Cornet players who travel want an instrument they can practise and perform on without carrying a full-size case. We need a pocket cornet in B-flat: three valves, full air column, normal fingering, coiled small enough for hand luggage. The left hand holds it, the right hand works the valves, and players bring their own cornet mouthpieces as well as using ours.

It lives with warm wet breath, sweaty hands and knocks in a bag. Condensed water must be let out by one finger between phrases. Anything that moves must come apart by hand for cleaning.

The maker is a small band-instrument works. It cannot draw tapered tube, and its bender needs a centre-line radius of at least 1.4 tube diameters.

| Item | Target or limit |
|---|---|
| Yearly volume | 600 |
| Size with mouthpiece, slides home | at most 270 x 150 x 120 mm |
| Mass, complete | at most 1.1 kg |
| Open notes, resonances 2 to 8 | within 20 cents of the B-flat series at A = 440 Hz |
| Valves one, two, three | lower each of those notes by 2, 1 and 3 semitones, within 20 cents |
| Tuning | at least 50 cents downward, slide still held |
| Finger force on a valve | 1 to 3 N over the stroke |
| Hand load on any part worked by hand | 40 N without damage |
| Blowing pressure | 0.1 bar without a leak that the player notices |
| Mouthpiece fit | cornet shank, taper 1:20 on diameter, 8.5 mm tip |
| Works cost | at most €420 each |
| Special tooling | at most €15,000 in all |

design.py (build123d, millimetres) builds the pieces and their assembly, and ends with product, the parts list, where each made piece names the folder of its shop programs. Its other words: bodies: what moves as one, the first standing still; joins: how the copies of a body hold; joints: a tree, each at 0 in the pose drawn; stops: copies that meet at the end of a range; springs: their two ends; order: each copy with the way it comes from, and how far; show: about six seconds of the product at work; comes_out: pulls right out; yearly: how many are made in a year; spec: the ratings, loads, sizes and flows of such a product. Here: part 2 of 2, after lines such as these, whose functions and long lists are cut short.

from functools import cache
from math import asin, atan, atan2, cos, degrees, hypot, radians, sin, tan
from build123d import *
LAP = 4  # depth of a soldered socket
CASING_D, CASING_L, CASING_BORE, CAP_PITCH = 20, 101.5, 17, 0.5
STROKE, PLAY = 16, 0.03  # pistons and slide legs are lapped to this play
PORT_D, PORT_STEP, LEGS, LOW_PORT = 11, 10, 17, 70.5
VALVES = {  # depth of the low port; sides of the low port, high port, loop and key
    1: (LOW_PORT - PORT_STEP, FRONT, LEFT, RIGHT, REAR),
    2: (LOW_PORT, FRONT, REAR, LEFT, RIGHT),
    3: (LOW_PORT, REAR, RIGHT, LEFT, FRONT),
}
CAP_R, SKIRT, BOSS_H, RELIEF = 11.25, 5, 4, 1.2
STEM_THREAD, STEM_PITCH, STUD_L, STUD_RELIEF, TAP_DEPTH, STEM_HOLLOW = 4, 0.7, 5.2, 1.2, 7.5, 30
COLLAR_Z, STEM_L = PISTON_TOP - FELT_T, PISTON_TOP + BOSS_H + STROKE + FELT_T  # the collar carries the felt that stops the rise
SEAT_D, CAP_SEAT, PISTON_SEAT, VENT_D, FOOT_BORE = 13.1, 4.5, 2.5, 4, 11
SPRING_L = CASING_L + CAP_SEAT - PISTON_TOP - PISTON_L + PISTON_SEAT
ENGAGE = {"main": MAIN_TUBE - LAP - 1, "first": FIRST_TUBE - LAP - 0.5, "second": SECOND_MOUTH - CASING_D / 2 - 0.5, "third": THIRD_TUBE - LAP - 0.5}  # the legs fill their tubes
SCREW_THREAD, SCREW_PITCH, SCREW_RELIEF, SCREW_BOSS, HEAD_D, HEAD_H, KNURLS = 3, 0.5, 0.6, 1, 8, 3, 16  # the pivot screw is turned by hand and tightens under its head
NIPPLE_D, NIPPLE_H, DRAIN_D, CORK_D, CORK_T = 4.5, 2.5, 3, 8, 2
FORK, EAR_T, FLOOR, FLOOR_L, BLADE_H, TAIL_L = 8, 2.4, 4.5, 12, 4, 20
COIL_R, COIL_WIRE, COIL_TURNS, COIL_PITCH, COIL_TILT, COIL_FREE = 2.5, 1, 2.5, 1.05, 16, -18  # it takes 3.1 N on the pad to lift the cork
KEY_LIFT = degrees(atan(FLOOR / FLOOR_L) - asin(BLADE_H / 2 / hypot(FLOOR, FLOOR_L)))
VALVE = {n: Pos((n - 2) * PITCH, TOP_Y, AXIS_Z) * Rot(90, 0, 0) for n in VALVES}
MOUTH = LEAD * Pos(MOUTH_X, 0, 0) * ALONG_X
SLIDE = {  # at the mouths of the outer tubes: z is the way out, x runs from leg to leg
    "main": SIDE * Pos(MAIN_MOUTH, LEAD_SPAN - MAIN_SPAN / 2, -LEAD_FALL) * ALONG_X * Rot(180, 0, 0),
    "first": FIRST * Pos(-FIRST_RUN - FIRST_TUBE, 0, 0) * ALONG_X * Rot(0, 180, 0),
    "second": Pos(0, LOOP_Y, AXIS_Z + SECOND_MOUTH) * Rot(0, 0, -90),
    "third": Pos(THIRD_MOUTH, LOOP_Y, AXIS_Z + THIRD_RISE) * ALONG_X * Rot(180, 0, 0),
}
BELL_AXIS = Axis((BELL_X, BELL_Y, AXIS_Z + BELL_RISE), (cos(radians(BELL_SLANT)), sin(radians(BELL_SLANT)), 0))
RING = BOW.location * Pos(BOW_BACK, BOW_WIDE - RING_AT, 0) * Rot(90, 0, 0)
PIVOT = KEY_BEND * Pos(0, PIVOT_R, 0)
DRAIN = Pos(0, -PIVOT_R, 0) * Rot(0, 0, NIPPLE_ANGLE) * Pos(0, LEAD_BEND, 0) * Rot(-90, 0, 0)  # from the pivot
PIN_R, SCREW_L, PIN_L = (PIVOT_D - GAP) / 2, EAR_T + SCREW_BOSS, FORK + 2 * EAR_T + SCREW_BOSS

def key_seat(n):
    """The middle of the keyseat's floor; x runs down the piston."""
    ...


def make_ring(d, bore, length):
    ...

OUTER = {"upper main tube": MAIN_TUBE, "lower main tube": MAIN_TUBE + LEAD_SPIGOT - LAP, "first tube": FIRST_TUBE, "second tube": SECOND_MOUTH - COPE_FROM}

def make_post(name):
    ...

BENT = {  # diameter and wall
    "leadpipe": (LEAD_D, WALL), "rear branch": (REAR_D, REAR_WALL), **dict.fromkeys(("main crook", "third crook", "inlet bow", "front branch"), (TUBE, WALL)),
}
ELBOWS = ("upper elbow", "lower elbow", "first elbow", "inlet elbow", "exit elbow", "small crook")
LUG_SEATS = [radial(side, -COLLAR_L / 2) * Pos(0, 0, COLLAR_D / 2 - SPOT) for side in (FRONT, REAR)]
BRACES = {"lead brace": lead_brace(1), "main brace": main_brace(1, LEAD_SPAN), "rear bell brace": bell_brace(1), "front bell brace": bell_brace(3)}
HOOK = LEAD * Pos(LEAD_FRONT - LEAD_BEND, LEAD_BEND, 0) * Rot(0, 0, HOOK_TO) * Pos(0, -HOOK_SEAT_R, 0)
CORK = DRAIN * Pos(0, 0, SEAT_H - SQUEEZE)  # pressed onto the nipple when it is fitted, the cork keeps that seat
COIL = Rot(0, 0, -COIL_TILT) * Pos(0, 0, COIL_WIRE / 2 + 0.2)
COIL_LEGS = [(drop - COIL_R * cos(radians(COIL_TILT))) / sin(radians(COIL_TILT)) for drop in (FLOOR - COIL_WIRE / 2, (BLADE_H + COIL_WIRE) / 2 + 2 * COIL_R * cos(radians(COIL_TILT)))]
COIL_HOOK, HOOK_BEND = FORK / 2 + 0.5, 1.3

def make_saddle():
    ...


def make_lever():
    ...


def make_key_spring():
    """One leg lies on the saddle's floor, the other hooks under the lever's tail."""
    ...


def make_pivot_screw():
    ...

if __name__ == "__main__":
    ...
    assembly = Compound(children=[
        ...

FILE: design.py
        PIVOT * DRAIN * make_post("nipple"),  # Nipple-1
        PIVOT * make_saddle(),  # Saddle-1
        PIVOT * make_lever(),  # Lever-1
        PIVOT * CORK * make_ring(CORK_D, 0, CORK_T),  # Cork-1
        PIVOT * COIL * make_key_spring(),  # Key spring-1

        PIVOT * Pos(0, 0, FORK / 2 + SCREW_L) * make_pivot_screw(),  # Pivot screw-1
    ])


def at(place, x=0, y=0, z=0):
    return list((place * Pos(x, y, z)).position)


def way(place, x=0, y=0, z=1):
    return list((place * Pos(x, y, z)).position - place.position)


def made(material, names, finish="nickel", **more):
    return {name: {"folder": name.lower().replace(" ", "_"), "material": material, "finish": finish, **more} for name in names}


def thread(male, d, pitch, start, end):
    return {"male": male, "d": d, "pitch": pitch, "from": [0, 0, start], "to": [0, 0, end]}


def chain(*copies, how="solder"):
    return [[a, b, how] for a, b in zip(copies, copies[1:])]


def put(copies, direction=None, travel=30):
    return {"put": copies.split(", "), **({"from": direction, "travel": travel} if direction else {})}


def group(name, *steps):
    return {"group": name, "steps": list(steps)}


NTH = {1: "First", 2: "Second", 3: "Third"}
SLIDES = {  # crook, inner tubes, ferrules or knob, outer tubes
    "main": ("Main crook-1", ["Main inner tube-1", "Main inner tube-2"], ["Ferrule-1", "Ferrule-2"], ["Upper main tube-1", "Lower main tube-1"]),
    "first": ("Small crook-1", ["First inner tube-1", "First inner tube-2"], ["Knob-1"], ["First tube-1", "First tube-2"]),
    "second": ("Small crook-2", ["Short inner tube-1", "Short inner tube-2"], ["Knob-2"], ["Second tube-1", "Second tube-2"]),
    "third": ("Third crook-1", ["Third inner tube-1", "Third inner tube-2"], ["Ferrule-3", "Ferrule-4"], ["Third tube-1", "Third tube-2"]),
}
WIDE, SMALL = ("main", "third"), ("first", "second")
AHEAD, BACK, TOPS, BOTTOMS, ABOVE, BELOW = [1, 0, 0], [-1, 0, 0], [0, -1, 0], [0, 1, 0], [0, 0, 1], [0, 0, -1]
LIPS, BELL_WAY = way(MOUTH, z=-1), list(BELL_AXIS.direction)
AIR = {"of": "air", "bar": 0.1, "in": at(MOUTH, z=8), "out": at(RING), "bore": 3.5}  # from the cup to the bell bow's small end

product = {
    "name": "Pocket cornet in B-flat",
    "yearly": 600,
    "pieces": {
        **made("brass C360", [f"{nth} casing" for nth in NTH.values()], threads=[thread(True, CASING_D, CAP_PITCH, 0, -SKIRT), thread(True, CASING_D, CAP_PITCH, -CASING_L, SKIRT - CASING_L)]),
        **made("brass C360", ["Top cap", "Bottom cap"], threads=[thread(False, CASING_D, CAP_PITCH, -SKIRT, -RELIEF)]),
        **made("nickel silver", [f"{nth} piston" for nth in NTH.values()], "nickel silver", threads=[thread(False, STEM_THREAD, STEM_PITCH, 0, -STUD_L - 1)]),
        **made("brass C360", ["Stem"], threads=[thread(True, STEM_THREAD, STEM_PITCH, -STUD_RELIEF, -STUD_L), thread(False, STEM_THREAD, STEM_PITCH, STEM_L, STEM_L - STUD_L - 1)]),  # set in the piston with thread locker
        **made("aluminium 6082-T6", ["Button"], "anodised aluminium", threads=[thread(True, STEM_THREAD, STEM_PITCH, -STUD_RELIEF, -STUD_L)]),
        **made("nickel silver", ["Guide key"], "nickel silver"),
        **made("brass C360", ["Mouthpiece"], "silver"),
        **made("brass C360", ["Shank", "Lug", "Receiver", "Mouthpipe", "Knob", "Ferrule", "Lead ferrule", "Branch ferrule", "Spacer", "Branch post", "Nipple", "Valve knuckle",
                              "Third knuckle", "Third tube", *map(str.capitalize, BRACES)]),
        **made("brass C260", [*map(str.capitalize, (*BENT, *OUTER)), "Link tube", "Finger hook"]),
        **made("brass C260", ["Bell"], set=True),
        **made("brass C260", ["Main inner tube", "First inner tube", "Third inner tube", "Short inner tube", "Rim wire"], "brass"),
        **made("brass CC754S", [name.capitalize() for name in (*ELBOWS, "bell bow", "slide brace", "lever")]),
        **made("brass CC754S", ["Saddle"], threads=[thread(False, SCREW_THREAD, SCREW_PITCH, FORK / 2 + SCREW_L, FORK / 2)]),
        **made("stainless steel 304", ["Valve spring"], "stainless steel"),  # spring-hard wire
        **made("stainless spring steel 301", ["Key spring"], "stainless steel", flexible=True),
        **made("felt", ["Felt"], "dark grey felt"),
        **made("cork", ["Cork"], "cork"),
        **made("stainless steel 303", ["Pivot screw"], "stainless steel", threads=[thread(True, SCREW_THREAD, SCREW_PITCH, -SCREW_RELIEF, -SCREW_L)]),
    },
    "bodies": {
        "body": ["Second casing-1"],
        **{f"valve {n}": [f"{NTH[n]} piston-1", f"Guide key-{n}", f"Stem-{n}", f"Felt-{n}", f"Felt-{n + 3}", f"Button-{n}"] for n in VALVES},
        **{f"{name} slide": [crook, *inner, *more] for name, (crook, inner, more, _) in SLIDES.items()},
        "water key": ["Lever-1", "Cork-1"],
    },

    "joins": [
        *chain("First casing-1", "Valve knuckle-1", "Second casing-1", "Valve knuckle-2", "Third casing-1"),
        *[j for k in (1, 2) for j in chain("First casing-1", f"Spacer-{k}", "Second casing-1", f"Spacer-{k + 2}", "Third casing-1")],
        *[j for k in (1, 2) for j in chain("First casing-1", f"First elbow-{k}", f"Link tube-{k + 1}", f"First tube-{k}") + chain("Second casing-1", f"Second tube-{k}")],
        *chain("Third casing-1", "Third knuckle-1", "Upper elbow-1", "Link tube-4", "Third tube-1", "Slide brace-1", "Bell-1"),
        *chain("Third casing-1", "Third knuckle-2", "Lower elbow-1", "Link tube-5", "Third tube-2"),
        *chain("First casing-1", "Lead brace-1", "Receiver-1", "Mouthpipe-1", "Leadpipe-1", "Lead ferrule-1", "Lower main tube-1", "Main brace-2", "First casing-1"),
        *chain("Second casing-1", "Main brace-1", "Upper main tube-1", "Inlet bow-1", "Small crook-3", "Link tube-1", "Inlet elbow-1", "Third casing-1", "Lead brace-2", "Mouthpipe-1"),
        *[["Leadpipe-1", copy, "solder"] for copy in ("Finger hook-1", "Nipple-1", "Saddle-1")],
        *chain("First casing-1", "Exit elbow-1", "Front branch-1", "Branch ferrule-1", "Rear branch-1", "Bell bow-1", "Bell-1"),
        *chain("Rear branch-1", "Branch post-1", "First casing-1", "Rear bell brace-1", "Bell-1", "Front bell brace-1", "Third casing-1"),
        ["Rim wire-1", "Bell-1", "crimp"],
        *chain("Lug-1", "Shank-1", "Lug-2"),
        *chain("Mouthpiece-1", "Shank-1", "Receiver-1", how="press"),  # self-holding tapers, pushed home and twisted free by hand
        *[j for name in WIDE for k in (0, 1) for j in chain(SLIDES[name][0], SLIDES[name][2][k], SLIDES[name][1][k])],
        *[[SLIDES[name][0], copy, "solder"] for name in SMALL for copy in SLIDES[name][1] + SLIDES[name][2]],
        *[[f"Guide key-{n}", f"{NTH[n]} piston-1", "glue"] for n in VALVES],  # the keyseat takes the load; retaining compound keeps the key in it
        *[[f"Felt-{n + 3}", f"Button-{n}", "glue"] for n in VALVES],
        ["Cork-1", "Lever-1", "glue"],
    ],
    "joints": [
        *[{"name": f"valve {n}", "type": "slide", "on": "body", "moves": f"valve {n}", "at": at(VALVE[n], z=-LOW_PORT / 2), "axis": BOTTOMS, "range": [0, STROKE]} for n in VALVES],
        *[{"name": f"{name} slide", "type": "slide", "on": "body", "moves": f"{name} slide", "at": at(SLIDE[name]), "axis": way(SLIDE[name]),
           "range": [0, ENGAGE[name] - 3], "comes_out": True} for name in SLIDES],  # lapped in and greased, a slide stays where it is set by its drag
        {"name": "water key", "type": "hinge", "on": "body", "moves": "water key", "at": at(PIVOT), "axis": way(PIVOT, z=-1), "range": [0, KEY_LIFT]},
    ],

    "stops": [
        *[{"joint": f"valve {n}", "at": end, "between": [f"Felt-{felt}", f"Top cap-{n}"]} for n in VALVES for end, felt in ((0, n), (STROKE, n + 3))],
        *[{"joint": f"{name} slide", "at": 0, "between": [more[0] if name in WIDE else crook, outer[0]]} for name, (crook, _, more, outer) in SLIDES.items()],
        {"joint": "water key", "at": 0, "between": ["Cork-1", "Nipple-1"]},
        {"joint": "water key", "at": KEY_LIFT, "between": ["Lever-1", "Saddle-1"]},
    ],
    "springs": [
        *[{"copy": f"Valve spring-{n}", "from": ["body", at(VALVE[n], z=-CASING_L - CAP_SEAT)], "to": [f"valve {n}", at(VALVE[n], z=SPRING_L - CASING_L - CAP_SEAT)]} for n in VALVES],
        {"copy": "Key spring-1", "from": ["body", at(PIVOT * COIL, COIL_LEGS[0], -COIL_R, COIL_TURNS * COIL_PITCH)], "to": ["water key", at(PIVOT * COIL, COIL_LEGS[1], COIL_R, -COIL_HOOK / 2)]},
    ],
    "order": [
        put("Second casing-1"),
        put("Valve knuckle-1, Spacer-1, Spacer-2", BACK), put("First casing-1", BACK),
        put("Valve knuckle-2, Spacer-3, Spacer-4", AHEAD), put("Third casing-1", AHEAD),
        put("Second tube-1, Second tube-2, Third knuckle-1, Third knuckle-2, Exit elbow-1", ABOVE),
        put("First elbow-1, First elbow-2, Inlet elbow-1", BELOW),  # all ports are brazed before any soft solder goes on
        put("Branch post-1, Rear bell brace-1, Front bell brace-1", ABOVE),
        put("Lead brace-1, Lead brace-2, Main brace-1, Main brace-2", BELOW),
        put("Link tube-2, Link tube-3", way(SLIDE["first"])), put("First tube-1, First tube-2", way(SLIDE["first"])),
        group("bell", put("Rim wire-1"), put("Bell-1", BELL_WAY, 170), put("Bell bow-1", list(-BELL_AXIS.direction)), put("Rear branch-1", way(RING, z=-1)), put("Branch ferrule-1", AHEAD),
              {"put": ["Front branch-1"], "path": [[LAP + 1, 0, 0], [0, 0, -40]]}),
        {"put": ["@bell"], "path": [[LAP + 1, 0, 0], [0, 0, 60]]},
        put("Upper elbow-1, Lower elbow-1", ABOVE),
        put("Link tube-4, Link tube-5", BACK), put("Third tube-1, Third tube-2", BACK),
        {"put": ["Slide brace-1"], "path": [[-22, -0.5, 0], [0, 0, 30]]},
        group("inlet", put("Small crook-3"), put("Link tube-1", way(MOUTH)), put("Inlet bow-1", way(MOUTH), 60), put("Upper main tube-1", LIPS)),
        {"put": ["@inlet"], "path": [way(MOUTH, z=-LAP - 1), [0, 0, -30]]},
        group("lead", put("Leadpipe-1"), put("Mouthpipe-1, Lead ferrule-1", LIPS), put("Receiver-1, Lower main tube-1", LIPS),
              put("Finger hook-1", way(HOOK, 0, -1, 0)), put("Nipple-1, Saddle-1", way(PIVOT, 0, 1, 0))),
        put("@lead", BELOW),
        *[step for name in WIDE for step in (
            group(name, put(SLIDES[name][0]), put(", ".join(SLIDES[name][2]), way(SLIDE[name], z=-1)), put(", ".join(SLIDES[name][1]), way(SLIDE[name], z=-1))),
            put(f"@{name}", way(SLIDE[name]), 70))],  # each slide is soldered with its legs standing in its own outer tubes
        *[step for name in SMALL for step in (
            group(name, put(SLIDES[name][0]), put(SLIDES[name][2][0], way(SLIDE[name], 0, 1, 0)), put(", ".join(SLIDES[name][1]), way(SLIDE[name], z=-1))),
            put(f"@{name}", way(SLIDE[name]), 50))],
        put("Bottom cap-1, Bottom cap-2, Bottom cap-3", BOTTOMS),  # the body is honed and plated before the slides and caps go on
        put("Valve spring-1, Valve spring-2, Valve spring-3", TOPS, 110),
        *[step for n in VALVES for step in (
            group(f"piston {n}", put(f"{NTH[n]} piston-1"), put(f"Guide key-{n}", way(VALVE[n] * key_seat(n))), put(f"Stem-{n}", TOPS), put(f"Felt-{n}", TOPS)),
            put(f"@piston {n}", TOPS, 90))],
        put("Top cap-1, Top cap-2, Top cap-3", TOPS),
        put("Felt-4, Felt-5, Felt-6", TOPS),
        put("Button-1, Button-2, Button-3", TOPS),
        group("key", put("Lever-1"), put("Cork-1", way(PIVOT * DRAIN, z=-1)), put("Key spring-1", way(PIVOT))),
        put("@key", way(PIVOT, 0, 1, 0)),
        put("Pivot screw-1", way(PIVOT)),
        group("shank", put("Shank-1"), *[put(f"Lug-{k + 1}", way(MOUTH * seat)) for k, seat in enumerate(LUG_SEATS)]),
        put("@shank", LIPS),
        put("Mouthpiece-1", LIPS),
    ],
    "show": [
        {"move": {"main slide": 12}, "seconds": 0.8},
        *[{"move": {f"valve {n}": STROKE * (n in fingering) for n in VALVES}, "seconds": 0.5} for fingering in ((1, 3), (1, 2), (1,), (), (1, 2), (2,), ())],
        {"move": {"water key": KEY_LIFT, "third slide": 15}, "seconds": 0.8},
        {"move": {"water key": 0, "third slide": 0, "main slide": 0}, "seconds": 0.8},
    ],
    "spec": {
        "size": [240, None, None],
        "flows": [{**AIR, "open": {f"valve {n}": down for n in VALVES}} for down in (0, STROKE)],
        "loads": [{"joint": f"valve {n}", "newtons": 40} for n in VALVES] + [{"joint": "water key", "newtons": 40}],
    },
}
